Hand-over after the visit to a maker of small tractors and three-wheelers.

They need a belt-driven permanent magnet brushless alternator for 12 V vehicles. Lamps and hydraulics now take more than their present generator gives, and their dealers can't service brushes. They want 20,000 a year at a factory cost of 50 euros or less. It should arrive as one unit, regulator included, so that the fitter connects only the battery cable.

**Output**
- 75 A at 12 V, continuously, from 1,400 engine rpm.
- 20 A at 13 V at idle, 800 rpm.
- Charging settles at 14 V and never passes 14.5 V, for the battery's sake.

**Engine**
- Governed to 2,200 rpm; it can overrun to 2,400.
- The crank pulley has a datum diameter of 204 mm and an A-section groove. The belt's grade is ours to name. Belt pull is up to 400 N.
- Vibration reaches 10 g. Air under the bonnet reaches 65 °C. The bonnet keeps off spray and covers the moving parts.

**Mounting, fixed by the engine**
- Two feet, 71 mm apart inside and 108 mm outside, both ±0.3, on an M12 pivot bolt 85 mm from the shaft's axis.
- Opposite them, an M8 thread for the tensioning strap, 77.5 mm from the axis.
- Belt centre 26.5 mm in front of the front foot's outer face.
- At the rear, a turning flange for the customer's coupling: four M5 bolts on a 44 mm circle, its face 35 mm behind the rear foot's outer face. The coupling is hollow in the middle, takes 1 N m and gives no side load.
- Battery cable: 25 mm², lug for an M6 stud, 125 A fuse on the vehicle.

**Room and mass**
- Apart from the mounting eyes, nothing may reach more than 90 mm from the shaft's axis.
- 3.2 kg at most, since the bracket is light.

The designer's answer:

**What the engine sets**

The belt pull, the feet and the two drive planes are fixed. Free are the pulley's size, the magnetic circuit, and the place of the electronics. Three conditions size the machine: 20 A at idle, 75 A in 65 °C air, and an overrun that must not throw a magnet.

**A small pulley, for the sake of idle**

The groove is 13 mm wide at the pulley's 66.5 mm rim and 11 mm wide at a datum of 60 mm. The ratio is 204/60 = 3.4, so the shaft turns at 2,720 rpm at idle, 7,480 governed and 8,160 in overrun. I size the rotor for 9,000.

The usual smallest datum for this section is 75 mm. That gives only 2,176 rpm at idle. At an estimated 7.6 V peak per 1,000 rpm the winding would reach 16.5 V, against 13 V of battery and about 2 V lost in the rectifier. Hardly any current would flow. At 2,720 rpm it reaches 20.7 V. The price is a cogged AX belt, whose maker must confirm its life on so small a bend.

**One phase on twelve teeth**

Three phases would give smoother torque, but need a third diode, and a third thyristor with its own heat sink. The 50 euro aim decides for one phase: twelve magnets face twelve teeth, and all coils are alike and in parallel.

Each coil has 56 turns of 1.1 mm wire. Twelve wires of 0.95 mm² make 11.4 mm². At 83 A of direct current the density is 83 × 1.11 / 11.4 = 8.1 A/mm², high for continuous duty. More copper would cost mass, so the winding runs hot: an estimated 65 + 80 = 145 °C, against 180 °C for class H. A flat battery draws 97 A at 7,500 rpm; that heat is still to be calculated.

The core is 114 mm across and 21.5 mm long, with a bore of 79. A core 20 mm larger would push the regulator's corner beyond the 90 mm limit. At 7,500 rpm the field alternates at 750 Hz, so the sheets are 0.35 mm M270-35A.

**A hollow rotor with a glass band**

The rotor's sheets come from the discs punched out of the stator's bore, which also serves the cost. A 2.8 mm rim carries the flux, and four pairs of 1.4 mm spokes carry the rim. A solid core would add about 0.45 kg and bring the machine to about 3.35 kg, over the limit. The openings also let air through.

The magnets, sintered NdFeB, are bonded between ribs and banded with 0.4 mm of resin-glass tape. A steel band would carry eddy currents. Without any glue, twelve magnets of 5.8 g at 9,000 rpm pull the band's 8.6 mm² section with about 370 N, or 43 MPa; its own mass adds about 3 MPa. The air gap outside it is 0.5 mm.

**The shaft under the belt**

The groove overhangs the front bearing's middle by 32.5 mm, and the bearings stand 104.5 mm apart. The front one carries 400 × 137 / 104.5 = 524 N, the rear one 124 N. So the front is a 6202 and the rear a 6201. Bending at the front seat is 13 N m, or about 39 MPa in the 15 mm C45 shaft.

A retainer holds the front bearing. The rear one floats against a wave washer, so the shaft can grow with heat, and an O-ring keeps its outer ring from creeping.

**Two castings with the core between them**

Front and rear housings clamp the core in steps 2 mm deep, with three M5 through bolts, and leave 17.5 mm of its back in the air. A single pot round the core would free the foot gap from the stack's height, but would put a joint between core and air. I keep the open core and machine both feet.

**Switching the current off at its source**

A shunt regulator would short the winding whenever the battery is full. The short-circuit current is estimated at 104 A, which makes (104/83)² = 1.6 times the rated copper heat, for hours. A half-controlled bridge stops the current instead. Its parts then see the open winding, about 66 V peak at 8,160 rpm with cold magnets, against 200 V diodes and 600 V thyristors.

The two diodes press into an A380 heat sink that is itself the positive pole. It stands on two studs, insulated from the rear wall by BMC bushes. The thyristor modules have insulated bases, so their 6063 heat sinks screw straight to the housing. All three sinks stand behind the rear air inlets. An eleven-blade fan at the front draws the air through them, the rotor and the lanes between the coils. A thermal switch on the diodes' sink and one on a thyristor's base stop the bridge if the air fails.

The regulator sits on the rear housing's side, as the flange occupies the space behind. Its fins reach 82 mm from the axis.

The four studs at the rear are live, and with the bonnet open a spanner could bridge a bare one to the housing. So each wears a silicone cap that grips its outer nut and ends within 1.5 mm of its bush. The output's cap has a hood, 12 mm wide inside, for the barrel of the battery cable's lug. The fitter pulls this cap off, with the battery disconnected, and pushes it back over the lug. The barrels of the three small lugs lie under shrink tube. The caps leave the air inlets free, the widest by 0.5 mm. Against spray the terminals still rely on the bonnet.

**What 20,000 a year pays for**

- Housings, diode heat sink and regulator case are die cast, with draft, cored holes and 0.5 mm left on the main machined faces.
- Core sheets, fan, retainer and rear disc are stamped.
- The pulley is sand cast iron, turned and broached. Shaft and plain rings are turned.
- Stator insulators are injection moulded in PPS-GF40, the terminal insulators pressed in BMC.
- The thyristors' heat sinks are cut from an extrusion.

Bearings, semiconductors, thermal switches, braids, lugs, clips, seals, stud caps and fasteners are bought.

**Assembly from the rear housing forward**

1. Fit clips, thyristor sinks, terminal block and gate wires in the rear housing; then thyristors, earth braids and the diode heat sink.
2. Wind, lace and varnish the stator. Seat it, and screw its two lugs down through the bore.
3. Press the core on the shaft, bond and band the magnets, magnetise and balance. Lower the rotor in a guide, as the magnets pull sideways.
4. Add the front housing with its bearing, and the through bolts.
5. Fit key, fan, pulley and rear disc, then the potted regulator. Its shorter green lead goes to the stud next to the output; swapped, an open thermal switch would stop only half the bridge. Both leads are the same green, so one needs its own colour before release. The studs' caps go on last.

**Check against the brief**

- 75 A from 1,400 rpm: to be tested; estimated 83 A at 4,500 shaft rpm, which is 1,324 engine rpm.
- 20 A at idle: to be tested; estimated 26 A at 13 V.
- 14 V, never over 14.5: to be tested; each board is set before potting.
- 65 °C air: to be tested; the rectifier should carry 83 A up to 75 °C, but only about 60 A at 90 °C.
- Overrun: met for the band, 46 MPa at 9,000 rpm against the 100 MPa I allow.
- Belt pull: met for the shaft, 39 × 2.5 = 98 MPa with notch and press fit, against some 250 MPa for C45 in fatigue; bearing life, housings and feet to be tested.
- Vibration: to be tested. The pulsing torque may also excite the shaft in twist in the upper part of the speed range. Its natural frequency must first be worked out and compared with the 1,632 pulses a second at 8,160 rpm.
- Feet 71 and 108 mm: met as drawn; ±0.3 to be tested, as the core's stack height adds its own tolerance, which the drawing must first limit.
- Pivot holes of 12.5 mm at 85 mm, M8 strap thread at 77.5 mm, belt plane at 69 − 42.5 = 26.5 mm and M6 stud: met.
- Rear flange: met, with four 5.5 mm holes on 44 mm and its face 100.5 − 65.5 = 35 mm behind the foot. The nut's clamp of about 7.5 kN holds some 7 N m by friction, against 1 N m, and a flat backs it up.
- 90 mm radius: met, 82 mm.
- 3.2 kg: about 2.9 kg by adding up the pieces, to be weighed. I list 2.9 kg for it.
- One unit, one cable: met; the minus returns through the feet.
- 50 euros: not costed; the two thyristor modules need pricing first.

Besides the green leads' colour, one weak spot remains, and there a need is missed. The red sensing lead has no fuse against a short to the frame, and must stay clear of metal. The vehicle's 125 A fuse won't save so thin a wire from burning, so before release it needs a small fuse of its own right at the stud, and a test must show that the regulator doesn't overcharge the battery when that fuse blows. What the board does without its sensing voltage has to be worked out first, then the fuse's rating and its holder at the stud. The model doesn't have this fuse.

design.py (build123d, millimetres) builds the pieces and their assembly, and ends with product, the parts list, where each made piece names the folder of its shop programs. Its other words: bodies: what moves as one, the first standing still; joins: how the copies of a body hold; joints: a tree, each at 0 in the pose drawn; flexible: thin and springy; order: each copy with the way it comes from, and how far; show: about six seconds of the product at work; stands: false if it is held, hung or bolted down; mounted: what a wall, door or bench holds; part_of: the larger machine; in_place: wound, tied or threaded where it sits; carries: the load of its use; yearly: how many are made in a year; spec: the ratings, loads, sizes and flows of such a product; tools: tool points with their payload; harnesses: wires and cables with their ends, holds and runs, cut to length. Part 1 of 4:

FILE: design.py
"""Belt-driven permanent magnet alternator, 12 V, 1 kW, with its rectifier and regulator."""
from functools import cache
from itertools import pairwise
from math import atan2, cos, degrees, dist, radians, sin, sqrt, tan

from build123d import *


# Pieces on the shaft's axis have z along it, from the middle of the stator, and x toward the feet.
# z points to the pulley; for the rear housing and all that it carries, z points to the rear disc.

# Stator: single phase; a core in one piece, with a coil wound in place on each of its 12 teeth, and the coils lie in parallel.
# A tooth carries 0.2 mWb, which gives 5.4 V rms and 7.6 V peak for each 1,000 rpm. Warm, charging starts at 1,900 rpm and reaches
# 26 A at 13 V by 2,720, the engine's idle; 83 A flows at 12 V by 4,500 rpm. The leakage of slots and coil ends limits the current:
# at 7,500 rpm it is 94 A at 14 V, 97 A into a flat battery and 104 A into a short.
POLES = 12
POLE_PITCH = 360 / POLES
CORE_D, SHEET_SEAM = 114, 0.2
CORE_L, CORE_SHEET, SHEET_PAIRS = 21.5, 0.35, 30  # the sheets lie back to back in pairs, and the stack's ends in the housings
CORE_BORE, CORE_INSIDE, SLOT_FLOOR_R = 79, 53.4, 36  # a slot's floor starts square to each tooth, and is round between them
TOOTH_W, SLOT_CORNER_R, SLOT_TOP, SLOT_MOUTH = 6, 0.8, CORE_BORE / 2 + 1.7, 3.6  # the mouth sets the leakage, and passes the winder's needle
FLUTE_R, FLUTE_DEPTH = 4.5, 1.5  # one flute behind each tooth
WELDS, WELD_ANGLE, WELD_W, WELD_GROOVE_R, WELD_GROOVE_DEPTH = 8, 7.5, 4.8, 1, 0.6
CORE_ANGLE = -19.5  # first tooth, from the feet
SLOT_COAT = 0.25  # room for the epoxy powder that lines the slots
INSULATOR_T, INSULATOR_WALL, INSULATOR_D, INSULATOR_H, INSULATOR_DRAFT = 0.8, 1.1, 109.6, 8.5, 0.5
PEGS, PEG_R, PEG_D, PEG_L = 3, 53.8, 1.2, 2.5  # they place each insulator on the core
PEG_SLOT_W, PEG_SLOT_L = PEG_D + 0.1, PEG_D + 0.6  # radial slots in the core centre the insulator however much it has shrunk
CROWN_R, START_RIB_D, START_GROOVE_W = 2, 2, 1.6  # its crown over each tooth; the ribs between which a coil's first end comes down
COIL_TURNS, COIL_WIRE = 56, 1.1  # enamel grade 2, in layers of 8, 9, 9, 9, 9, 8 and 4; the copper fills 46% of a slot
COIL_BUILD, COIL_END = 8, 52.7  # off its tooth, and out along it
COIL_GAP, COIL_BEND_R = 2.4, 1.5  # the lane between neighbours, for the needle and then for air; round the crown
LACE_POST_W, LACE_POST_T, LACE_POST_H = 3.5, 1.8, 16  # one behind each lane: the coils' tails are laced to them, off the housing's wall

# Both housings
DRAFT, CORE_DRAFT, RIB_DRAFT = 1, 1.5, 3
STOCK = 0.5  # left on the castings where they are machined
RIM_FACE, RIM_R, BODY_R = 8.75, 59.25, 57.6
PARTING = RIM_FACE - STOCK
ROOM_R, END_WALL, ROOM_FILLET = BODY_R - 2.3, 3, 2
STEP_D = CORE_D + 0.12  # centres the core
ROOT_R, EDGE_R = 1.5, 0.8
LEAD_IN = 0.3  # chamfer at the mouths of machined holes
BOLT_R, BOLT_ANGLES, BOLT_L, BOSS_R = 60.5, (0, 120, 240), 65, 5.8
FOOT_GAP, FOOT_SPAN = 71, 108
FOOT_REACH, FOOT_R, FOOT_FLANK = 85, 12.5, 17
FOOT_HOLE = 12.5  # for the engine's M12 pivot bolt
FOOT_RIB, FOOT_RIB_START, FOOT_RIB_END, FOOT_SADDLE_R = 3.5, 54, 73.5, 59.4
FOOT_ARM_R = FOOT_R - 0.2
FOOT_WEB = 4.5
FOOT_TILT = 52  # the feet point this far below -y
AXIS_HEIGHT = FOOT_REACH * sin(radians(FOOT_TILT)) + FOOT_R

# Front housing
FRONT_RIM_END, FRONT_FACE, FRONT_EDGE_R, FRONT_RIB_ROOT = 13.5, 39.5, 1, 18.5
FRONT_FOOT_IN, FRONT_FOOT_OUT = 25, 42.5
LUG_REACH, LUG_R, LUG_FROM, LUG_TO = 77.5, 9.5, 28, 40.5
LUG_FLANK, LUG_ARM_R, LUG_WEB, LUG_THREAD = 20, 9.1, FRONT_FACE - 6, 8  # M8 for the tensioning strap
FRONT_HUB_R, FRONT_HUB_END, FRONT_LIP_D, LOBE_R = 21, 46.5, 29, 4.8
WINDOWS, WINDOW_IN, WINDOW_OUT, WINDOW_R = 6, 30, 51, 3
SPOKE_W, SPOKE_RIB_W, SPOKE_RIB_H = 8, 3, 4.5

# Rear housing
REAR_RIM_END, REAR_FACE, REAR_EDGE_R, REAR_RIB_ROOT = 16.5, 62.5, 2.5, 35
REAR_FOOT_IN, REAR_FOOT_OUT = FOOT_GAP - FRONT_FOOT_IN, FOOT_SPAN - FRONT_FOOT_OUT
REAR_FLOOR = REAR_FACE - END_WALL
REAR_ROOM_R = ROOM_R + 0.2  # the wiring runs along this wall, which its bosses stiffen
REAR_BOSS_END = 35.5
BOLT_EXIT_D, BOLT_LEAD_DEPTH, BOLT_TAP_DEPTH, BOLT_DRILL_DEPTH = 4.5, 12, 17, 22
BOSS_HOLLOW_D, BOSS_HOLLOW_END = 7.5, 32
REAR_HUB_R, REAR_HUB_END, REAR_HUB_EDGE_R = 19.8, 77, 2
REAR_LIP_D = 26
GUSSETS, GUSSET_W, GUSSET_H, GUSSET_L = 4, 4, 7, 8
PAD_H, PAD_SPAN = 0.5, 47  # under the regulator
SCREW_RIB_R = 4.5  # inside, behind each of the regulator's screws
# Air inlets under the diodes' heat sink, on both sides: radius, width, span, angle from the middle of the terminals
HUB_VENT = (25, 5, 56)  # four of these leave the bearing's hub on its gussets, away from the rectifier's heat
VENTS = ((*HUB_VENT, 45), (35.5, 10, 26, 47), (46.5, 7, 30, 47))
LAND_W, LAND_H, LAND_IN, LAND_CORNER_R = 40, 3, 26, 3  # inside the rear wall, under each thyristor's heat sink
LAND_FACE_W, LAND_FACE_L, LAND_FACE_R = 31, 52, 8  # milled for it
INLET_IN, INLET_OUT, INLET_W, INLET_VENT_ANGLE = 23.5, 47, 20, 135  # the window through each land, and the hub's vent that it opens into
POST_D, POST_H, POST_TAP_DEPTH, POST_DRILL_DEPTH, POST_SCREW_L = 11.5, 14, 12.5, 14.5, 16  # the earth straps' post
CLIP_R, CLIP_PITCH = 52, 37  # the gate wires' clips stand along the side wall, behind and beside the thyristors
CLIP_BOSS_D, CLIP_BOSS_H, CLIP_HOLE, CLIP_HOLE_DEPTH = 5.2, 21, 2.8, 6
WIRE_RIB_ANGLE, WIRE_RIB_T = -53, 1.6  # the first gate wire climbs the wall beside this rib

# Bearings to ISO 15: bore, outside, width, inner ring's outside
FRONT_BEARING, FRONT_BEARING_Z = (15, 35, 11, 21.4), 31  # 6202, located
REAR_BEARING, REAR_BEARING_Z, REAR_FLOAT = (12, 32, 10, 18.4), 63, 1.3  # 6201, floating
WAVES, WAVE_BORE, WAVE_D, WAVE_T, WAVE_FREE = 3, 26.5, 31.5, 0.3, 2.5  # its preload washer, about 30 N as fitted
O_RING_BORE, O_RING_CORD, O_GROOVE_D, O_GROOVE_W = 31.5, 1.5, 34.5, 2  # keeps its outer ring from creeping in the warm seat
BALL_D, RING_GAP = 6, 0.2
FRONT_BEARING_END = FRONT_BEARING_Z + FRONT_BEARING[2]
REAR_BEARING_END = REAR_BEARING_Z + REAR_BEARING[2]
O_RING_Z = REAR_BEARING_Z + REAR_BEARING[2] / 2
FRONT_HUB_FACE = FRONT_BEARING_Z + 0.2  # the outer ring stands proud, so that the retainer nips it
RETAINER_SCREW_R, RETAINER_SCREW_L = 24, 25
RETAINER_T, RETAINER_D, RETAINER_EAR_R = 1.5, 41, 5.5

# Rotor: 0.9 kg with all that turns. Belted 3.4 to 1 from an engine of 800 to 2,200 rpm, it runs at 2,720 to 7,500 rpm; overspeed 9,000.
AIR_GAP, MAGNET_GLUE, SLEEVE_T = 0.5, 0.05, 0.4
ROTOR_D, ROTOR_L = CORE_BORE - 2 * AIR_GAP, CORE_L
MAGNET_W, MAGNET_T, MAGNET_EDGE, MAGNET_PLAY = 14.5, 2.5, 0.3, 0.15
MAGNET_OUT_D = ROTOR_D - 2 * SLEEVE_T
MAGNET_IN_D = MAGNET_OUT_D - 2 * MAGNET_T
YOKE_D, YOKE_T, YOKE_RIB_H = MAGNET_IN_D - 2 * MAGNET_GLUE, 2.8, 0.5
# The spokes meet in pairs at the rim, so that the pulsing torque of the one phase pulls and pushes them, with 0.8 MPa for each N m
HUB_D, SPOKE_PAIRS, HUB_SPOKE_W, HUB_SPOKE_SLANT, HUB_SPOKE_R = 24, 4, 1.4, 16, 1
PRESS = 0.08  # the shaft's knurl stands 0.2 over the core's bore, and is drawn at its mean height

# Drive end
FAN_BLADES, FAN_T, FAN_Z, FAN_ANGLE = 11, 1, 55.5, -90
BLADE_OUT, BLADE_FROM, BLADE_TO, BLADE_H, BLADE_BEND_R = 34.5, 12.5, 32.5, 10.5, 1
BLADE_BEND, BLADE_RAKE = 75, 3  # the blades lean outward; the slant of their inner edge
BLADE_SETBACK = (BLADE_BEND_R + FAN_T) * tan(radians(BLADE_BEND / 2))
BLADE_HEEL, BLADE_FLAT = BLADE_OUT - BLADE_SETBACK, BLADE_H / sin(radians(BLADE_BEND)) - BLADE_SETBACK  # where the bend starts; what follows it
FAN_TIP_R, FAN_ROOT_R, FAN_TIP_ANGLE = 47, 34.5, 47
BEAD_AT, BEAD_L, BEAD_R, BEAD_DEPTH, BEAD_BEND_R = 21, 8.5, 3.3, 1.2, 4.8  # runs from the plate round each bend
PULLEY_D, PULLEY_BACK, PULLEY_FRONT = 66.5, 58, 80
GROOVE_Z, GROOVE_W, GROOVE_ROOT_D, GROOVE_ANGLE = 69, 13, 42, 34  # ISO 4183 section A; on its datum of 60 the belt is a cogged one, AX
PULLEY_HUB_D, PULLEY_SEAT, PULLEY_DISH, PULLEY_WELL_D, PULLEY_WALL = 25, 71.5, 74, 34, 3.2  # both faces are dished
DISH_DRAFT, DISH_R, PULLEY_EDGE_R, PULLEY_STOCK = 5, 3, 0.5, 1.5
SPACER_D, SPACER_BORE, SLIP = 20, FRONT_BEARING[0] + 0.1, 0.04
KEY_W, KEY_H, KEY_D, KEY_SUNK = 4, 5, 13, 3.5  # Woodruff key DIN 6888 4 x 5, through fan and pulley
KEY_X, KEY_Z, KEYSEAT_W = FRONT_BEARING[0] / 2 - KEY_SUNK + KEY_D / 2, FAN_Z + KEY_D / 2, KEY_W - 0.02  # keyseat P9
KEYWAY_TOP = FRONT_BEARING[0] / 2 + KEY_H - KEY_SUNK + 0.1

# Rear end: the disc is a take-off flange
DISC_D, DISC_T, DISC_Z, DISC_EDGE_R = 59, 3.5, 97, 0.4
DISC_HOLES, DISC_PCD = 4, 44
DISC_HOLE = 5.5  # for M5 bolts with nuts
REAR_SLEEVE_D, REAR_BORE = 15, 10.2

# Shaft
SHAFT_FRONT, SHAFT_REAR = 89.5, 114.5
SHAFT_ANGLE = 19  # its key, from the feet
FRONT_THREAD, REAR_THREAD, PILOT_D, PILOT_L = 14, 10, 8, 2.5
SHAFT_D, SHAFT_TAIL_D, SHAFT_COLLAR_D, SHAFT_COLLAR_L = 19, 12.5, 21.5, 2.5
ABUTMENT_D, ABUTMENT_L, ABUTMENT_RAMP = 16.5, 2, 4  # the rear bearing's shoulder
JOURNAL_FIT = 0.01  # the bearing seats are m5
SHAFT_SHOULDER, SHAFT_SEAT_END, RELIEF_D, RELIEF_L, REAR_THREAD_L = 26, 70, 11.7, 3, 16
UNDERCUT_W, UNDERCUT_DEPTH = 1.5, 0.2  # for the grinding wheel, at each bearing seat's shoulder
FLAT_Y, FLAT_FROM, FLAT_PLAY = 4.1, DISC_Z - 1, 0.1  # the flat that drives the disc
CENTRE_D, CENTRE_ANGLE = 4, 60  # centre holes

# Terminals: two inner studs for the thyristors' gates, two outer ones on the positive heat sink
TERMINAL_R, TERMINAL_ANGLE, INNER_SPREAD, OUTER_SPREAD = 42.5, 58.5, 16, 78
BUSH_D, BUSH_T = 16, 2.3
BUSH_HOLE, BUSH_SPIGOT_D, BUSH_SPIGOT_L = 9, 8.6, 1.3
GATE_STUD_L, SENSE_STUD_L, OUTPUT_STUD_L = 25, 50, 55
NECK_PLAY, GATE_SEAT_H, BARRIER_T = 0.6, 1, 3  # the studs' square necks keep them from turning
EYE_T, EYE_D, EYE_REACH, EYE_BARREL_Z, EYE_BARREL_L = 0.5, 9, 13, 1.7, 4  # ring lugs of the regulator's leads
LEAD_D = 2.4  # their grip on the insulation
# Caps on the studs' outer nuts, so that no spanner bridges a live stud to the housing.
# By thread: bore, skirt below the nut, width of the lug's way out, length of the hood over the lug's barrel
STUD_CAP = {5: (10.4, 6.6, 3.2, 0), 6: (14, 12.1, 12, 26)}
CAP_WALL, CAP_H, CAP_GRIP = 1.5, 10, 0.1
# Lugs: barrel's bore, palm, neck, hole, thickness, reach, height, barrel's length
RING_LUG = (LEAD_D, EYE_D, LEAD_D, 5.3, EYE_T, EYE_REACH, EYE_BARREL_Z, EYE_BARREL_L)
GATE_LUG = (1.6, 14, 2.4, 8.4, 0.8, 14, 1.3, 5)  # it passes over the stud's square neck
WINDING_LUG, DIODE_LUG = (4.9, 10, 6.5, 4.3, 1.2, 16, 3.2, 7), (4.5, 10, 6, 4.3, 1, 16, 3.2, 7)
THYRISTOR_LUG = (1.6, 8, 2.4, 4.3, 0.8, 12, 1.3, 5)
WINDING_LUG_TURN, DIODE_LUG_TURN, SWITCH_TURN = 30, -52, 30  # from the thyristor's length
DIODE_TURN = 25  # a diode's lead leaves askew, so that its bow takes up tolerance and growth with heat
DIODE_SWITCH_TURN = -65  # the leads of the diodes' thermal switch point past the first diode to the wall

# Rectifier, a half-controlled bridge: two diodes in the positive heat sink, and two thyristor modules on a heat sink each.
# All three sinks stand in the air from the rear wall's inlets.
SINK_R, SINK_H, SINK_SPINE_T, SINK_LEG_D, SINK_BOSS_D, SINK_SWITCH_D = 36, 20, 3.5, 14.5, 20.5, 8.5
SINK_FINS, SINK_FIN_PITCH, SINK_FIN_IN, SINK_FIN_OUT = 13, 10.5, 17.5, 49  # inside the spine; outside it they are twice as close
SINK_FIN_T = 1.6  # at the parting, half way up
SWITCH_TAP_DEPTH, SWITCH_DRILL_DEPTH = 8, 10
DIODE_D, DIODE_HOLE, DIODE_CAN_H, DIODE_H, DIODE_LEAD_Z = 15.9, 15.8, 5, 7.5, 15  # 5/8 inch press fit
DIODE_SPREAD, DIODE_SEAT = 3.5 * SINK_FIN_PITCH, 9.5  # deep in its tube, from where the heat spreads both ways
COMB_L, COMB_H, COMB_BASE = 44, 16, 3  # a thyristor's heat sink
COMB_FINS, COMB_FIN_T, COMB_GAP, COMB_LANE = 5, 1.1, 1.7, 4.8  # on each side of the lane that the screws pass
COMB_W = COMB_LANE + 2 * (COMB_FINS * (COMB_FIN_T + COMB_GAP) - COMB_GAP)
THYRISTOR_R, THYRISTOR_SPREAD = 33, 127
THYRISTOR_L, THYRISTOR_W, THYRISTOR_H, THYRISTOR_CORNER_R = 38, 25.4, 12, 6  # SOT-227
THYRISTOR_BODY_L, THYRISTOR_BODY_H, THYRISTOR_BASE_T, THYRISTOR_HOLE, THYRISTOR_HOLE_PITCH = 31.7, 9.3, 2, 4.2, 30.1
TERMINAL_W, TERMINAL_X, TERMINAL_Y, TERMINAL_DEPTH = 8, 7.5, 6.35, 7.5  # its four M4 terminals
THYRISTOR_SCREW_L, TERMINAL_SCREW_L = 25, 8
STRAP_L, STRAP_W, STRAP_T = 38, 10, 2  # braid, between its holes
STRAP_REACH, STRAP_FOOT, STRAP_KNEE = 29, 8, 18  # as it lies, from the post: the anode, and its two bends
SWITCH_L, SWITCH_W, SWITCH_H, SWITCH_TAB, SWITCH_TAB_T, SWITCH_LEAD_PITCH = 8, 7, 4, 5, 0.5, 2.5

# Regulator: z outward from the shaft's axis, x along the shaft
REG_ANGLE, REG_Z = 63, 40.2
CASE_BASE, CASE_TOP, CASE_TOP_W, CASE_BASE_W = 50, 76, 49.4, 53
FINS, FIN_PITCH, FIN_H, FIN_TOP_T, FIN_BASE_T = 7, 5.85, 1.5, 1.4, 3
FIN_GAP, FIN_GAP_PITCH, CLAMP_GAP = 5.5, 15.25, 6.2
FLANGE_L, FLANGE_W, FLANGE_T = 41.4, 55, 2
EAR_W, EAR_TIP, EAR_T, EAR_SPREAD, EAR_SEAT, EAR_SEAT_D, EAR_SCREW_L = 14, 36.4, 3.3, 30, 60, 7.5, 8
CEILING, CASE_ROOM_L, CASE_ROOM_W = 74, 33, 45.6
CLAMP_X, CLAMP_Y, CLAMP_SINK_D, CLAMP_SCREW_L = -2 * FIN_PITCH, 11.5, 6, 10  # the trigger thyristors' screws
TAB_SEAT = 72.8
TAB_W, TAB_T, TAB_BACK, TAB_FRONT, TRIGGER_L, TRIGGER_T = 10.2, 1.3, 2.8, 12.7, 9.2, 4.5  # TO-220, from its hole
TAB_HOLE, LEG_Z, LEG_W, LEG_T = 3.6, 2.4, 1.2, 0.6
PIN_X, PIN_PITCH, PIN_D, PIN_END = 16.2, 2.54, 0.9, 60.5
LED_AT, LED_D, LED_HOLE, LED_PITCH, LED_PIN_D = (3, 2.6), 3, 3.1, 2.54, 0.6
BOARD_X, BOARD_L, BOARD_W, BOARD_R, BOARD_T, BOARD_Z = 1, 28, 42, 1.5, 1.6, 61
PIN_HOLE, LED_PIN_HOLE, LEAD_HOLE = PIN_D + 0.2, LED_PIN_D + 0.2, 1.4
LEAD_PAD_X, LEAD_PAD_PITCH = 11.5, 4  # the leads' holes lie in a row opposite the grommet, with room over them for the bend
LEAD_BEND_R, LEAD_Z, LEAD_JOIN_X = 6, 70, -2  # the leads bend over, and join between the trigger thyristors
POTTING_LEVEL, LEAD_ROOM = 59, 0.6
GROMMET_AT, GROMMET_D, GROMMET_HOLE, GROMMET_BORE, GROMMET_GROOVE = (-17.7, -2.8, 65), 10.5, 7.5, 4.5, 2
PLUG_AT, PLUG_D, PLUG_H = (18.6, -18.5, 66), 5.5, 1.4  # seals a spare lead hole in the opposite wall
PLUG_HOLE, PLUG_L = 3, 3

# Wiring. Inside the rear housing a place is a radius, an angle from the middle of the terminals, and a height over the rear wall.
TAIL_RING_R, TAIL_RING_Z = 51, 36  # the coils' tails lie in one ring on the coils' rear ends, six in any section
TAIL_SLEEVE_D, COIL_FINISH_R = 1.8, 48.5  # glass sleeve on each tail; where a coil's last turn ends
CLIP_W, CLIP_L, CLIP_H, CLIP_SEAT, CLIP_BORE, CLIP_MOUTH = 3.6, 4, 4.4, 2.5, 1.9, 1.2
CLIP_BARBS, CLIP_BARB_PITCH, CLIP_BARB_D, CLIP_STEM_D = 3, 1.6, 3, 2
GATE_WIRE_Z = CLIP_BOSS_H + CLIP_SEAT
GATE_TACK = (53.5, WIRE_RIB_ANGLE + 2.2, 16)  # in the corner of rib and wall

# Fasteners by thread: pitch; clearance hole; nut across flats and high; washers' bore, outside and thickness
PITCH = {3: 0.5, 4: 0.7, 5: 0.8, 6: 1, 8: 1.25, 10: 1.5, 14: 1.5}
CLEAR = {3: 3.4, 4: 4.5, 5: 5.5, 6: 6.6}
NUT = {3: (5.5, 5), 4: (7, 3.2), 5: (8, 4), 6: (10, 5.2), 10: (16, 8.4), 14: (22, 8)}
BOLT_HEAD = {5: 3.5}
PAN_HEAD, JIS_PAN_HEAD = {4: (8, 3.1), 5: (9.5, 3.7)}, (7, 2.6)  # across and high: ISO 7045; JIS B1111 M4
STUD_HEAD = {5: (13, 3, 3.5), 6: (16, 3.5, 4)}  # DIN 603: head across and high, length of the square neck
WASHER = {5: (5.3, 10, 1), 6: (6.4, 11.5, 0.8)}
CONE_WASHER = {4: (4.3, 9, 1), 5: (5.3, 11, 1.2), 6: (6.4, 14, 1.5)}  # DIN 6796, pressed flat, on the joints that carry current
SPRING_WASHER = {3: (3.1, 6.2, 0.8), 4: (4.1, 7.6, 0.9), 5: (5.1, 7.7, 1.3), 6: (6.1, 9.9, 1.6), 10: (10.2, 15.4, 2.6), 14: (14.2, 24.1, 3)}
SPRING_WASHER_STANDARD = {3: "DIN 127 B", 4: "DIN 127 B", 5: "GB 93", 6: "DIN 7980", 10: "GB 93", 14: "DIN 127 B"}
# How the hexagons, recesses, gaps and lugs stand once they are tight
BOLT_TURN, REAR_NUT_TURN, EAR_SCREW_TURN, CLAMP_SCREW_TURN, GAP_TURN = 10, 20, 20, 15, 180
STUD_NUT_TURNS, OUTPUT_NUT_TURNS, EYE_TURNS = (40, 20), (-15, 0), (55, -8, -14)


# ---------------------------------------------------------------- sketches

def polar(r, angle):
    return r * cos(radians(angle)), r * sin(radians(angle))


def slope(angle):
    return tan(radians(angle))


def level(z):
    return Plane.XY.offset(z)


def body_r(z):
    """Outside radius of a housing's drafted wall."""
    return BODY_R - (z - PARTING) * slope(DRAFT)


def outline(points, plane=Plane.XZ):
    """A closed outline, by default (radius, z) for a revolve. A third number rounds that corner."""
    with BuildSketch(plane) as sketch:
        with BuildLine():
            Polyline(*[p[:2] for p in points], close=True)
        make_face()
        for p in points:
            if len(p) == 3:
                fillet(sketch.vertices().sort_by_distance((*p[:2], 0))[0], p[2])
    return sketch.sketch


def band(r0, r1, z0, z1):
    return outline([(r0, z0), (r1, z0), (r1, z1), (r0, z1)])


def to_axis(profile):
    """A turned profile, closed along the axis."""
    return outline([(0, profile[0][1]), *profile, (0, profile[-1][1])])


def arm_outline(reach, end_r, flank):
    """An arm along x with a round end, whose flanks spread until they are inside the housing."""
    x, y = polar(end_r, 90 - flank)
    root = 0.8 * BODY_R
    root_y = y + (reach + x - root) * slope(flank)
    with BuildSketch() as sketch:
        with BuildLine():
            Polyline((reach + x, y), (root, root_y), (root, -root_y), (reach + x, -y))
            ThreePointArc((reach + x, -y), (reach + end_r, 0), (reach + x, y))
        make_face()
    return sketch.sketch


def sharp_corners(sketch):
    rims = [face.outer_wire().order_edges() for face in sketch.faces()]
    return [sketch.vertices().sort_by_distance(b @ 0)[0] for rim in rims for a, b in pairwise([rim[-1], *rim]) if (a % 1).dot(b % 0) < 0.95]


def windows_outline(r0, r1, count, spoke, corner, z):
    """The openings between the spokes of a wheel."""
    with BuildSketch(level(z)) as sketch:
        Circle(r1)
        Circle(r0, mode=Mode.SUBTRACT)
        with PolarLocations(r1 / 2 + 1, count):
            Rectangle(r1, spoke, mode=Mode.SUBTRACT)
        fillet(sketch.vertices(), corner)
    return sketch.sketch


UP = (Align.CENTER, Align.CENTER, Align.MIN)
DOWN = (Align.CENTER, Align.CENTER, Align.MAX)
FLIP = Rot(180, 0, 0)


def ring(bore, outside, length, edge=0):
    with BuildPart() as part:
        with BuildSketch():
            Circle(outside / 2)
            Circle(bore / 2, mode=Mode.SUBTRACT)
        extrude(amount=length)
        if edge:
            chamfer(part.edges().filter_by(GeomType.CIRCLE), edge)
    return part.part


# ---------------------------------------------------------------- housings

def hanging(sketch, z, depth, draft):
    """A drafted boss or rib that hangs down from the level z."""
    with BuildPart() as part:
        extrude(sketch, depth, taper=draft)
        mirror(about=level(z / 2), mode=Mode.REPLACE)
    return part.part


def bolt_boss(end, edge):
    with BuildPart() as part:
        extrude(level(PARTING) * arm_outline(BOLT_R, BOSS_R, 0), end - PARTING, taper=DRAFT)
        fillet(part.edges().group_by(Axis.Z)[-1], edge)
    return part.part


def core_pins(reach, angles, d, z0, z1, draft=CORE_DRAFT, blind=False):
    """Cored holes, d across at z0, that narrow toward z1."""
    tip = (d / 2 - abs(z1 - z0) * slope(draft), z1)
    pin = to_axis([(d / 2, z0), (*tip, EDGE_R) if blind else tip])
    with BuildPart() as part:
        with Locations([polar(reach, a) for a in angles]):
            add(revolve(pin, Axis.Z, mode=Mode.PRIVATE))
    return part.part


def foot_pin(foot_in, foot_out):
    return core_pins(FOOT_REACH, [0], FOOT_HOLE - STOCK, foot_in - STOCK, foot_out + STOCK)


def lug_pin():
    return core_pins(LUG_REACH, [180], LUG_THREAD - PITCH[LUG_THREAD] - STOCK, LUG_FROM, LUG_TO)


def front_bolt_pins():
    return core_pins(BOLT_R, BOLT_ANGLES, CLEAR[5] - STOCK, PARTING, FRONT_FACE, DRAFT)


def retainer_pins():
    return core_pins(RETAINER_SCREW_R, BOLT_ANGLES, CLEAR[4] - STOCK, FRONT_HUB_FACE - STOCK, FRONT_HUB_END)


def rear_bolt_pins():
    return core_pins(BOLT_R, BOLT_ANGLES, 5 - PITCH[5] - 0.3, PARTING, RIM_FACE + BOLT_LEAD_DEPTH, DRAFT)


def bolt_exits():
    """The bolts' holes are cored from the rear as well, and meet inside the bosses."""
    with BuildPart() as part:
        add(core_pins(BOLT_R, BOLT_ANGLES, BOLT_EXIT_D, REAR_BOSS_END, RIM_FACE + BOLT_LEAD_DEPTH))
        add(core_pins(BOLT_R, [0], BOSS_HOLLOW_D, REAR_FACE, BOSS_HOLLOW_END, blind=True))  # in the foot's long boss
    return part.part


def countersink(d):
    """The lead-in of a hole that runs up from z = 0."""
    with BuildPart() as part:
        Cone(d / 2 + LEAD_IN, d / 2, LEAD_IN, align=UP)
    return part.part


def eye(reach, r, z0, z1):
    """The round end of a foot or lug."""
    with BuildPart() as part:
        with BuildSketch(level(z0)):
            with Locations((reach, 0)):
                Circle(r)
        extrude(amount=z1 - z0, taper=DRAFT)
        fillet(part.edges().sort_by(Axis.Z)[-1], ROOT_R)
    return part.part


def foot_outline(foot_in):
    """A foot's arm at the parting; with its draft it ends just inside the eye."""
    return arm_outline(FOOT_REACH, FOOT_ARM_R + (foot_in - PARTING) * slope(DRAFT), FOOT_FLANK)


def saddle_r(z):
    """Outside radius of the wall under a foot or lug."""
    return FOOT_SADDLE_R + (z - PARTING + 1) * slope(DRAFT)


def saddle(web):
    """Under a foot or lug the wall draws with the core, and blends into the web."""
    beyond, start = FOOT_REACH + 2 * FOOT_R, PARTING - 1
    side = outline([(0, start), (saddle_r(start), start), (saddle_r(web), web, ROOT_R), (beyond, web), (beyond, web + 1), (0, web + 1)], Plane.YZ)
    with BuildPart() as part:
        revolve(side, Axis.Z)
    return part.part


def over_ribs(rib_root, foot_in):
    """The room over a foot's sloping ribs, seen from the side."""
    beyond, start = FOOT_REACH + 2 * FOOT_R, PARTING - 1
    return outline([(FOOT_RIB_START, start), (beyond, start), (beyond, foot_in + 0.3), (FOOT_RIB_END, foot_in + 0.3, 6), (FOOT_RIB_START, rib_root)])


def foot_channel(rib_root, foot_in, web):
    """The room on a foot's inner side: over its sloping ribs, and between them down to the web."""
    with BuildPart() as part:
        with BuildSketch(level(rib_root - 1)) as pocket:
            add(arm_outline(FOOT_REACH, FOOT_R - FOOT_RIB, FOOT_FLANK))
            with Locations((FOOT_REACH, 0)):
                Circle(FOOT_R - 0.1, mode=Mode.SUBTRACT)
            fillet(pocket.vertices(), ROOT_R)
        extrude(amount=web - rib_root + 1, taper=CORE_DRAFT)
        fillet(part.edges().group_by(Axis.Z)[-1], 0.6)
        extrude(over_ribs(rib_root, foot_in), BODY_R / 2, both=True)
        add(saddle(web), mode=Mode.SUBTRACT)
    return part.part


def housing_block(rim_end, face, edge, rib_root, foot_in, foot_out, boss_end, lugs=()):
    """What both housings have outside: drafted body, bolt bosses, rim, and a foot of channel section."""
    floor = face - END_WALL
    with BuildPart() as part:
        with BuildSketch(level(PARTING)) as plan:
            Circle(BODY_R)
            add([foot_outline(foot_in), *lugs])
            if boss_end == face:
                add([arm_outline(BOLT_R, BOSS_R, 0).rotate(Axis.Z, a) for a in BOLT_ANGLES[1:]])
            fillet([v for v in plan.vertices() if abs(dist((v.X, v.Y), (0, 0)) - BODY_R) < 0.01], ROOT_R)
        extrude(amount=face - PARTING, taper=DRAFT)
        fillet(part.edges().group_by(Axis.Z)[-1], edge)
        if boss_end < face:
            add([bolt_boss(boss_end, edge).rotate(Axis.Z, a) for a in BOLT_ANGLES[1:]])
            fillet([e for e in part.edges(Select.NEW) if e.center().Z > RIM_FACE], 1)
        add(foot_channel(rib_root, foot_in, face - FOOT_WEB), mode=Mode.SUBTRACT)
        with Locations((FOOT_REACH, 0, foot_in)):
            Cylinder(FOOT_R + 0.5, FOOT_R, align=DOWN, mode=Mode.SUBTRACT)
        add(eye(FOOT_REACH, FOOT_R, foot_in - STOCK, foot_out + STOCK))
        fillet(part.edges().sort_by_distance((FOOT_REACH - FOOT_R, 0, face))[0], 1)
        add(foot_pin(foot_in, foot_out), mode=Mode.SUBTRACT)
        # the third bolt's boss lies in the channel
        add(hanging(arm_outline(BOLT_R, BOSS_R - 0.4 + (floor - PARTING) * slope(DRAFT), 0), floor, floor - PARTING, DRAFT))
        fillet([e for e in part.edges(Select.NEW) if e.center().Z > RIM_FACE], 1)
        # rim round the core
        rim_top = RIM_R - (rim_end - PARTING) * slope(DRAFT)
        revolve(outline([(ROOM_R, PARTING), (RIM_R, PARTING), (rim_top, rim_end, EDGE_R), (ROOM_R, rim_end)]), Axis.Z)
    return part.part


def room_outline(face, r=ROOM_R):
    """The cored inside of a housing, with the step for the stator as cast."""
    floor, step, step_r = face - END_WALL, CORE_L / 2 - STOCK, STEP_D / 2 - STOCK
    return outline([(0, PARTING), (step_r, PARTING), (step_r - 0.1, step), (r, step),
                    (r - (floor - step) * slope(CORE_DRAFT), floor, ROOM_FILLET), (0, floor)])


def cored_seat(mouth, floor, end, seat_d, lip_d):
    """A bearing's seat and the hole through its lip, as cast."""
    seat, lip, floor = seat_d / 2 - STOCK + 0.1, lip_d / 2 - STOCK, floor - STOCK
    return outline([(0, mouth), (seat, mouth), (seat - (floor - mouth) * slope(CORE_DRAFT), floor, EDGE_R),
                    (lip, floor), (lip - (end - floor) * slope(RIB_DRAFT), end), (0, end)])


def bored_seat(mouth, floor, end, seat_d, lip_d):
    """The same as bored, with a lead-in."""
    seat, lip = seat_d / 2, lip_d / 2
    return [(seat + 0.4, mouth), (seat, mouth + 0.7), (seat, floor), (lip, floor), (lip, end)]


FRONT_SEAT = (FRONT_BEARING_END, FRONT_HUB_END, FRONT_BEARING[1], FRONT_LIP_D)
REAR_SEAT = (REAR_BEARING_END + REAR_FLOAT, REAR_HUB_END, REAR_BEARING[1], REAR_LIP_D)
STEP_PROFILE = [(STEP_D / 2 + 0.2, RIM_FACE), (STEP_D / 2, RIM_FACE + 0.4), (STEP_D / 2, CORE_L / 2)]


def machined(casting, foot_in, foot_out):
    """The cuts that both housings get: rim face, stator step, foot faces and pivot hole."""
    rim_out = BOLT_R + BOSS_R + 1
    with BuildPart() as part:
        add(casting)
        revolve(to_axis([(rim_out, PARTING), (rim_out, RIM_FACE), *STEP_PROFILE]), Axis.Z, mode=Mode.SUBTRACT)
        with Locations((FOOT_REACH, 0, foot_in - STOCK), (FOOT_REACH, 0, foot_out)):
            Cylinder(FOOT_R + 0.5, STOCK, align=UP, mode=Mode.SUBTRACT)
        with Locations((FOOT_REACH, 0, foot_in)):
            Cylinder(FOOT_HOLE / 2, foot_out - foot_in, align=UP, mode=Mode.SUBTRACT)
        with Locations(Pos(FOOT_REACH, 0, foot_in), Pos(FOOT_REACH, 0, foot_out) * FLIP):
            add(countersink(FOOT_HOLE), mode=Mode.SUBTRACT)
    return part.part


def lobed_outline(r, lobe_r):
    """A round with a lobe at each of the bearing retainer's screws."""
    with BuildSketch() as sketch:
        Circle(r)
        with PolarLocations(RETAINER_SCREW_R / 2, len(BOLT_ANGLES)):
            SlotCenterToCenter(RETAINER_SCREW_R, 2 * lobe_r)
        fillet([v for v in sketch.vertices() if abs(dist((v.X, v.Y), (0, 0)) - r) < 0.01], 2)
    return sketch.sketch


def lug_outline():
    """The arm of the tensioning strap's lug at the parting, opposite the foot."""
    return arm_outline(LUG_REACH, LUG_ARM_R + (LUG_WEB - PARTING) * slope(DRAFT), LUG_FLANK).rotate(Axis.Z, 180)


@cache
def front_casting():
    floor = FRONT_FACE - END_WALL
    with BuildPart() as under_lug:
        with Locations((-LUG_REACH, 0, PARTING)):
            Box(BODY_R + LUG_R, BODY_R, LUG_WEB - PARTING, align=UP)
        add(saddle(LUG_WEB), mode=Mode.SUBTRACT)
    with BuildPart() as part:
        add(housing_block(FRONT_RIM_END, FRONT_FACE, FRONT_EDGE_R, FRONT_RIB_ROOT, FRONT_FOOT_IN, FRONT_FOOT_OUT, FRONT_FACE, [lug_outline()]))
        # lug for the tensioning strap; its eye draws both ways from the web's underside, where the die parts
        add(under_lug.part, mode=Mode.SUBTRACT)
        add(eye(-LUG_REACH, LUG_R, LUG_WEB, LUG_TO))
        with Locations((-LUG_REACH, 0, LUG_FROM)):
            Cone(LUG_R - (LUG_WEB - LUG_FROM) * slope(DRAFT), LUG_R, LUG_WEB - LUG_FROM, align=UP)
        revolve(room_outline(FRONT_FACE), Axis.Z, mode=Mode.SUBTRACT)
        # bearing hub, on both sides of the wall
        hub = lobed_outline(FRONT_HUB_R, LOBE_R)
        extrude(level(FRONT_FACE) * hub, FRONT_HUB_END - FRONT_FACE, taper=RIB_DRAFT)
        add(hanging(hub, floor, floor - FRONT_HUB_FACE + STOCK, RIB_DRAFT))
        fillet([e for z in (floor, FRONT_FACE) for e in part.edges().filter_by_position(Axis.Z, z - 0.01, z + 0.01)
                if dist(tuple(e @ 0.5)[:2], (0, 0)) < WINDOW_IN], EDGE_R)
        # ribbed spokes with the air's way out between them
        root, tip = SPOKE_RIB_W / 2, SPOKE_RIB_W / 2 - SPOKE_RIB_H * slope(RIB_DRAFT)
        side = [(tip, floor - SPOKE_RIB_H, EDGE_R), (root, floor, 1), (root + 1.5, floor), (root + 1.5, floor + 0.5)]
        rib = outline([*side, *[(-p[0], *p[1:]) for p in reversed(side)]], Plane.YZ.offset(FRONT_HUB_R - 2))
        for k in range(WINDOWS):
            extrude(rib.rotate(Axis.Z, k * 360 / WINDOWS), ROOM_R - FRONT_HUB_R + 2, dir=(*polar(1, k * 360 / WINDOWS), 0))
        extrude(windows_outline(WINDOW_IN, WINDOW_OUT, WINDOWS, SPOKE_W, WINDOW_R, floor), END_WALL + 1, taper=RIB_DRAFT, mode=Mode.SUBTRACT)
        revolve(cored_seat(FRONT_HUB_FACE - STOCK, *FRONT_SEAT), Axis.Z, mode=Mode.SUBTRACT)
        add([lug_pin(), front_bolt_pins(), retainer_pins()], mode=Mode.SUBTRACT)
    return part.part


def make_front_housing():
    with BuildPart() as part:
        add(machined(front_casting(), FRONT_FOOT_IN, FRONT_FOOT_OUT))
        # hub face and seat for bearing 6202
        with Locations((0, 0, FRONT_HUB_FACE)):
            Cylinder(WINDOW_IN, STOCK, align=DOWN, mode=Mode.SUBTRACT)
        revolve(to_axis(bored_seat(FRONT_HUB_FACE, *FRONT_SEAT)), Axis.Z, mode=Mode.SUBTRACT)
        # holes for the through bolts, the retainer's screws and the strap's bolt
        with BuildSketch():
            with PolarLocations(BOLT_R, len(BOLT_ANGLES)):
                Circle(CLEAR[5] / 2)
            with PolarLocations(RETAINER_SCREW_R, len(BOLT_ANGLES)):
                Circle(CLEAR[4] / 2)
            with Locations((-LUG_REACH, 0)):
                Circle(LUG_THREAD / 2)
        extrude(amount=FRONT_HUB_END, mode=Mode.SUBTRACT)
        with Locations(Pos(-LUG_REACH, 0, LUG_FROM), Pos(-LUG_REACH, 0, LUG_TO) * FLIP):
            add(countersink(LUG_THREAD), mode=Mode.SUBTRACT)
    return part.part


STUD_SPREADS = (INNER_SPREAD, -INNER_SPREAD, -OUTER_SPREAD, OUTER_SPREAD)  # gate, gate, sensing, output
EAR_ANGLES = (REG_ANGLE - EAR_SPREAD, REG_ANGLE + EAR_SPREAD)

# The rectifier's plan: z = 0 inside the rear wall, z toward the stator, x between the gate studs
PLAN = Rot(0, 0, TERMINAL_ANGLE) * Pos(0, 0, REAR_FLOOR) * FLIP
SIDES = (-1, 1)
LANDS = [Location(polar(THYRISTOR_R, s * THYRISTOR_SPREAD), s * THYRISTOR_SPREAD) * Pos(0, 0, LAND_H) for s in SIDES]
COMB_PLACES = [p * Rot(0, 0, s * 90) for s, p in zip(SIDES, LANDS)]
THYRISTOR_PLACES = [p * Pos(0, 0, COMB_H) for p in COMB_PLACES]
THYRISTOR_HOLES = [p * Pos(-s * THYRISTOR_HOLE_PITCH / 2, 0) for p in THYRISTOR_PLACES for s in SIDES]

ANODES, GATES = ([p * Pos(TERMINAL_X, y, THYRISTOR_H) for p in THYRISTOR_PLACES] for y in (-TERMINAL_Y, TERMINAL_Y))
CATHODES = [p * Pos(-TERMINAL_X, s * TERMINAL_Y, THYRISTOR_H) * Rot(0, 0, 180) for s, p in zip(SIDES, THYRISTOR_PLACES)]  # the inner of each two
# The earth post stands a strap's reach from both anodes
ANODE_SPAN = ANODES[1].position - ANODES[0].position
POST_OFFSET = ANODE_SPAN.normalized().rotate(Axis.Z, 90) * sqrt(STRAP_REACH ** 2 - ANODE_SPAN.length ** 2 / 4)
STRAP_RISE = LAND_H + COMB_H + THYRISTOR_H - POST_H
POST = Pos(ANODES[0].position + ANODE_SPAN / 2 + POST_OFFSET - (0, 0, STRAP_RISE))
LAND_TAPS, (POST_AT,) = ([tuple((PLAN * p).position)[:2] for p in places] for places in (THYRISTOR_HOLES, [POST]))
LAND_Z, POST_Z, CLIP_Z = REAR_FLOOR - LAND_H, REAR_FLOOR - POST_H, REAR_FLOOR - CLIP_BOSS_H
CLIP_ANGLES = [s * (THYRISTOR_SPREAD + k * CLIP_PITCH) for s, steps in zip(SIDES, ((-1, 0), (-1, 0, 1))) for k in steps]


def vents(r, width, span, angle):
    """A curved slot on each side of the terminals."""
    with BuildSketch() as sketch:
        for s in SIDES:
            start = TERMINAL_ANGLE + s * angle - span / 2
            SlotArc(Edge.make_circle(r, start_angle=start, end_angle=start + span), width)
    return sketch.sketch


def inlet_pins():
    """The air's way through the lands, between the fins of the thyristors' heat sinks."""
    with BuildPart() as part:
        with BuildSketch(level(LAND_Z - STOCK)) as plan:
            add(vents(*HUB_VENT, INLET_VENT_ANGLE))
            with Locations([Rot(0, 0, TERMINAL_ANGLE + s * THYRISTOR_SPREAD) * Pos(INLET_IN, 0) for s in SIDES]):
                RectangleRounded(INLET_OUT - INLET_IN, INLET_W, ROOT_R, align=(Align.MIN, Align.CENTER))
            fillet(sharp_corners(plan), EDGE_R)
        extrude(amount=STOCK + LAND_H + END_WALL + 0.5, taper=CORE_DRAFT)
    return part.part


def post_pin():
    return Pos(*POST_AT) * core_pins(0, [0], 5 - PITCH[5] - 0.3, POST_Z - STOCK, POST_Z + POST_TAP_DEPTH, DRAFT, blind=True)


def wire_ribs():
    """Up the side wall: a boss for each of the gate wires' clips, and the rib beside which the first one climbs"""
    grow = 2 * (CLIP_BOSS_H + 1) * slope(CORE_DRAFT)
    with BuildSketch() as sketch:
        for angles, tip, width in ((CLIP_ANGLES, CLIP_R - CLIP_BOSS_D / 2, CLIP_BOSS_D), ([WIRE_RIB_ANGLE], CLIP_R, WIRE_RIB_T)):
            with Locations([Rot(0, 0, TERMINAL_ANGLE - a) * Pos(ROOM_R, 0) for a in angles]):
                SlotOverall(2 * (ROOM_R - tip) + grow, width + grow)
    return hanging(sketch.sketch, REAR_FLOOR + 1, CLIP_BOSS_H + 1, CORE_DRAFT)


def hub_gusset():
    reach = REAR_HUB_R + GUSSET_L
    with BuildPart() as part:
        with BuildSketch(level(REAR_FACE)):
            Rectangle(reach + 1, GUSSET_W, align=(Align.MIN, Align.CENTER))
        extrude(amount=GUSSET_H + 1, taper=RIB_DRAFT)
        side = outline([(REAR_HUB_R - 1, REAR_FACE), (reach, REAR_FACE), (REAR_HUB_R - 1, REAR_FACE + GUSSET_H + 0.5)])
        extrude(side, GUSSET_W, both=True, mode=Mode.INTERSECT)
    return part.part


@cache
def rear_casting():
    pad_end, rib_start = REAR_FACE - REAR_EDGE_R - 0.5, REG_Z - SCREW_RIB_R - 1
    with BuildSketch() as screw_ribs:
        with Locations([polar(ROOM_R, a) for a in EAR_ANGLES]):
            Circle(SCREW_RIB_R)
    with BuildSketch() as lands:  # they run into the side wall, which takes a share of the heat
        with Locations([Rot(0, 0, TERMINAL_ANGLE + s * THYRISTOR_SPREAD) * Pos(LAND_IN, 0) for s in SIDES]):
            RectangleRounded(ROOM_R, LAND_W, LAND_CORNER_R, align=(Align.MIN, Align.CENTER))
    post_foot = POST_D / 2 + (POST_H + STOCK) * slope(CORE_DRAFT)
    post = to_axis([(POST_D / 2, POST_Z - STOCK), (post_foot, REAR_FLOOR, EDGE_R), (post_foot + 1, REAR_FLOOR), (post_foot + 1, REAR_FLOOR + 1)])
    with BuildPart() as room:
        revolve(room_outline(REAR_FACE, REAR_ROOM_R), Axis.Z)
        add(hanging(lands.sketch, REAR_FLOOR + 1, LAND_H + STOCK + 1, RIB_DRAFT), mode=Mode.SUBTRACT)
        fillet(room.edges(Select.NEW), EDGE_R)
        add(hanging(screw_ribs.sketch, REAR_FLOOR + 1, REAR_FLOOR + 1 - rib_start, CORE_DRAFT), mode=Mode.SUBTRACT)
        add(wire_ribs(), mode=Mode.SUBTRACT)
        fillet(room.edges(Select.NEW), EDGE_R)
        add(core_pins(CLIP_R, [TERMINAL_ANGLE - a for a in CLIP_ANGLES], CLIP_HOLE, CLIP_Z, CLIP_Z + CLIP_HOLE_DEPTH, blind=True))
        with Locations(POST_AT):
            add(revolve(post, Axis.Z, mode=Mode.PRIVATE), mode=Mode.SUBTRACT)
    with BuildPart() as part:
        add(housing_block(REAR_RIM_END, REAR_FACE, REAR_EDGE_R, REAR_RIB_ROOT, REAR_FOOT_IN, REAR_FOOT_OUT, REAR_BOSS_END))
        # pad for the regulator
        pad = outline([(ROOM_R, RIM_FACE), (body_r(RIM_FACE) + PAD_H, RIM_FACE), (body_r(pad_end) + PAD_H, pad_end), (ROOM_R, pad_end)])
        revolve(pad.rotate(Axis.Z, REG_ANGLE - PAD_SPAN / 2), Axis.Z, PAD_SPAN)
        add([room.part, rear_bolt_pins(), bolt_exits(), post_pin()], mode=Mode.SUBTRACT)
        # bearing hub and its gussets
        hub_top = REAR_HUB_R - (REAR_HUB_END - REAR_FACE) * slope(CORE_DRAFT)
        revolve(outline([(0, REAR_FLOOR), (REAR_HUB_R + 3, REAR_FLOOR), (REAR_HUB_R + 3, REAR_FACE), (REAR_HUB_R, REAR_FACE, ROOT_R),
                         (hub_top, REAR_HUB_END, REAR_HUB_EDGE_R), (0, REAR_HUB_END)]), Axis.Z)
        with PolarLocations(0, GUSSETS, TERMINAL_ANGLE):
            add(hub_gusset())
        revolve(cored_seat(REAR_FLOOR, *REAR_SEAT), Axis.Z, mode=Mode.SUBTRACT)
        # air inlets and the holes for the terminal bushes
        add(inlet_pins(), mode=Mode.SUBTRACT)
        with BuildSketch(level(REAR_FLOOR)):
            add([vents(*size) for size in VENTS])
            with Locations([polar(TERMINAL_R, TERMINAL_ANGLE + a) for a in STUD_SPREADS]):
                Circle(BUSH_HOLE / 2 + END_WALL * slope(CORE_DRAFT))
        extrude(amount=END_WALL + 0.5, taper=CORE_DRAFT, mode=Mode.SUBTRACT)
    return part.part


def make_rear_housing():
    with BuildPart() as part:
        add(machined(rear_casting(), REAR_FOOT_IN, REAR_FOOT_OUT))
        # seat for bearing 6201, which slides in it, and the groove for its O-ring
        revolve(to_axis(bored_seat(REAR_FLOOR, *REAR_SEAT)), Axis.Z, mode=Mode.SUBTRACT)
        revolve(band(0, O_GROOVE_D / 2, O_RING_Z - O_GROOVE_W / 2, O_RING_Z + O_GROOVE_W / 2), Axis.Z, mode=Mode.SUBTRACT)
        # M5 for the through bolts
        with Locations([(*polar(BOLT_R, a), RIM_FACE) for a in BOLT_ANGLES]):
            Cylinder(5 / 2, BOLT_TAP_DEPTH, align=UP, mode=Mode.SUBTRACT)
            Cylinder((5 - PITCH[5]) / 2, BOLT_DRILL_DEPTH, align=UP, mode=Mode.SUBTRACT)
            add(countersink(5), mode=Mode.SUBTRACT)
        # M4 for the regulator
        with Locations([Plane((*polar(BODY_R, a), REG_Z), z_dir=(*polar(1, a), 0)) for a in EAR_ANGLES]):
            Cylinder(4 / 2, EAR_SCREW_L, align=DOWN, mode=Mode.SUBTRACT)
        # seats and M4 for the thyristors on their heat sinks
        with BuildSketch(*[PLAN * p for p in LANDS]):
            RectangleRounded(LAND_FACE_W, LAND_FACE_L, LAND_FACE_R)
        extrude(amount=2 * STOCK, mode=Mode.SUBTRACT)
        with Locations([(*p, LAND_Z) for p in LAND_TAPS]):
            Cylinder(4 / 2, LAND_H + END_WALL, align=UP, mode=Mode.SUBTRACT)
        # face and M5 for the earth straps
        with Locations((*POST_AT, POST_Z)):
            Cylinder(LAND_FACE_R, STOCK, align=DOWN, mode=Mode.SUBTRACT)
            Cylinder(5 / 2, POST_TAP_DEPTH, align=UP, mode=Mode.SUBTRACT)
            Cylinder((5 - PITCH[5]) / 2, POST_DRILL_DEPTH, align=UP, mode=Mode.SUBTRACT)
    return part.part


def make_bearing_retainer():
    with BuildPart() as part:
        with BuildSketch():
            add(lobed_outline(RETAINER_D / 2, RETAINER_EAR_R))
            Circle(FRONT_LIP_D / 2, mode=Mode.SUBTRACT)
            with PolarLocations(RETAINER_SCREW_R, len(BOLT_ANGLES)):
                Circle(CLEAR[4] / 2, mode=Mode.SUBTRACT)
        extrude(amount=RETAINER_T)
    return part.part


# ---------------------------------------------------------------- stator

def in_slot(depth, aside):
    """A point so far out along the first slot, and so far from its middle toward the tooth on the x axis."""
    return tuple(Vector(depth, -aside).rotate(Axis.Z, POLE_PITCH / 2))[:2]


def behind_tip(y, inset=0):
    """A point on the sloping back of that tooth's tip, or so far off it."""
    return (SLOT_TOP + inset) / cos(radians(POLE_PITCH / 2)) - y * slope(POLE_PITCH / 2), y


def slot_wall(inset=0):
    """The corners of the first slot from lip to lip, or of what lies so far inside it."""
    side, corner = TOOTH_W / 2 + inset, SLOT_CORNER_R - inset
    half = [in_slot(SLOT_TOP + inset, SLOT_MOUTH / 2), (*behind_tip(side, inset), corner), (CORE_INSIDE - inset, side, corner)]
    floor = (CORE_INSIDE - inset, (CORE_INSIDE - inset) * slope(POLE_PITCH / 2), SLOT_FLOOR_R - inset)
    return [*half, floor, *[(*tuple(Vector(x, -y).rotate(Axis.Z, POLE_PITCH))[:2], *r) for x, y, *r in reversed(half)]]


def core_inside():
    """The bore and the slots"""
    slot = outline([in_slot(CORE_BORE / 2 - 1, SLOT_MOUTH / 2), *slot_wall(), in_slot(CORE_BORE / 2 - 1, -SLOT_MOUTH / 2)], Plane.XY)
    with BuildSketch() as sketch:
        Circle(CORE_BORE / 2)
        with PolarLocations(0, POLES):
            add(slot)
    return sketch.sketch


def core_back(inset=0):
    with BuildSketch() as sketch:
        Circle(CORE_D / 2 - inset)
        with PolarLocations(CORE_D / 2 + FLUTE_R - FLUTE_DEPTH, POLES):
            Circle(FLUTE_R + inset, mode=Mode.SUBTRACT)
        # each weld runs on a ridge between two grooves
        with PolarLocations(CORE_D / 2 + WELD_GROOVE_R - WELD_GROOVE_DEPTH, WELDS, WELD_ANGLE):
            with GridLocations(0, WELD_W, 1, 2):
                Circle(WELD_GROOVE_R + inset, mode=Mode.SUBTRACT)
    return sketch.sketch


def make_stator_core():
    with BuildPart() as seam:  # where the rolled edges of two sheets meet, drawn square
        with BuildSketch():
            Circle(RIM_R)
            add(core_back(SHEET_SEAM), mode=Mode.SUBTRACT)
        extrude(amount=SHEET_SEAM / 2, both=True)
    levels = [CORE_L * (k / SHEET_PAIRS - 0.5) for k in range(SHEET_PAIRS)]
    with BuildPart() as part:
        with BuildSketch():
            add(core_back())
            add(core_inside(), mode=Mode.SUBTRACT)
            with PolarLocations(PEG_R, PEGS):
                SlotOverall(PEG_SLOT_L, PEG_SLOT_W, mode=Mode.SUBTRACT)
        extrude(amount=CORE_L / 2, both=True)
        with Locations([(0, 0, z) for z in levels if abs(z) < RIM_FACE - SHEET_SEAM]):
            add(seam.part, mode=Mode.SUBTRACT)
    return part.part


COIL_BEND_Z, CROWN_H = CORE_L / 2 + INSULATOR_T, INSULATOR_T + COIL_BEND_R


def upright(r):
    """The section of one of the insulator's walls."""
    lean = INSULATOR_H * slope(INSULATOR_DRAFT)
    return outline([(r, 0), (r + INSULATOR_WALL, 0), (r + INSULATOR_WALL - lean, INSULATOR_H), (r + lean, INSULATOR_H)])


def crown_hollows():
    with BuildPart() as part:
        with BuildSketch():
            with PolarLocations((SLOT_TOP + COIL_END) / 2, POLES):
                SlotOverall(COIL_END - SLOT_TOP, TOOTH_W / 2)
        extrude(amount=CROWN_H - INSULATOR_WALL, taper=RIB_DRAFT)
    return part.part


def lacing_posts():
    """They stand outside the reach of the winder's needle"""
    with BuildPart() as part:
        with BuildSketch():
            with PolarLocations(COIL_END + LACE_POST_T / 2, POLES, POLE_PITCH / 2):
                RectangleRounded(LACE_POST_T, LACE_POST_W, LACE_POST_T / 4)
        extrude(amount=LACE_POST_H, taper=INSULATOR_DRAFT)
    return part.part
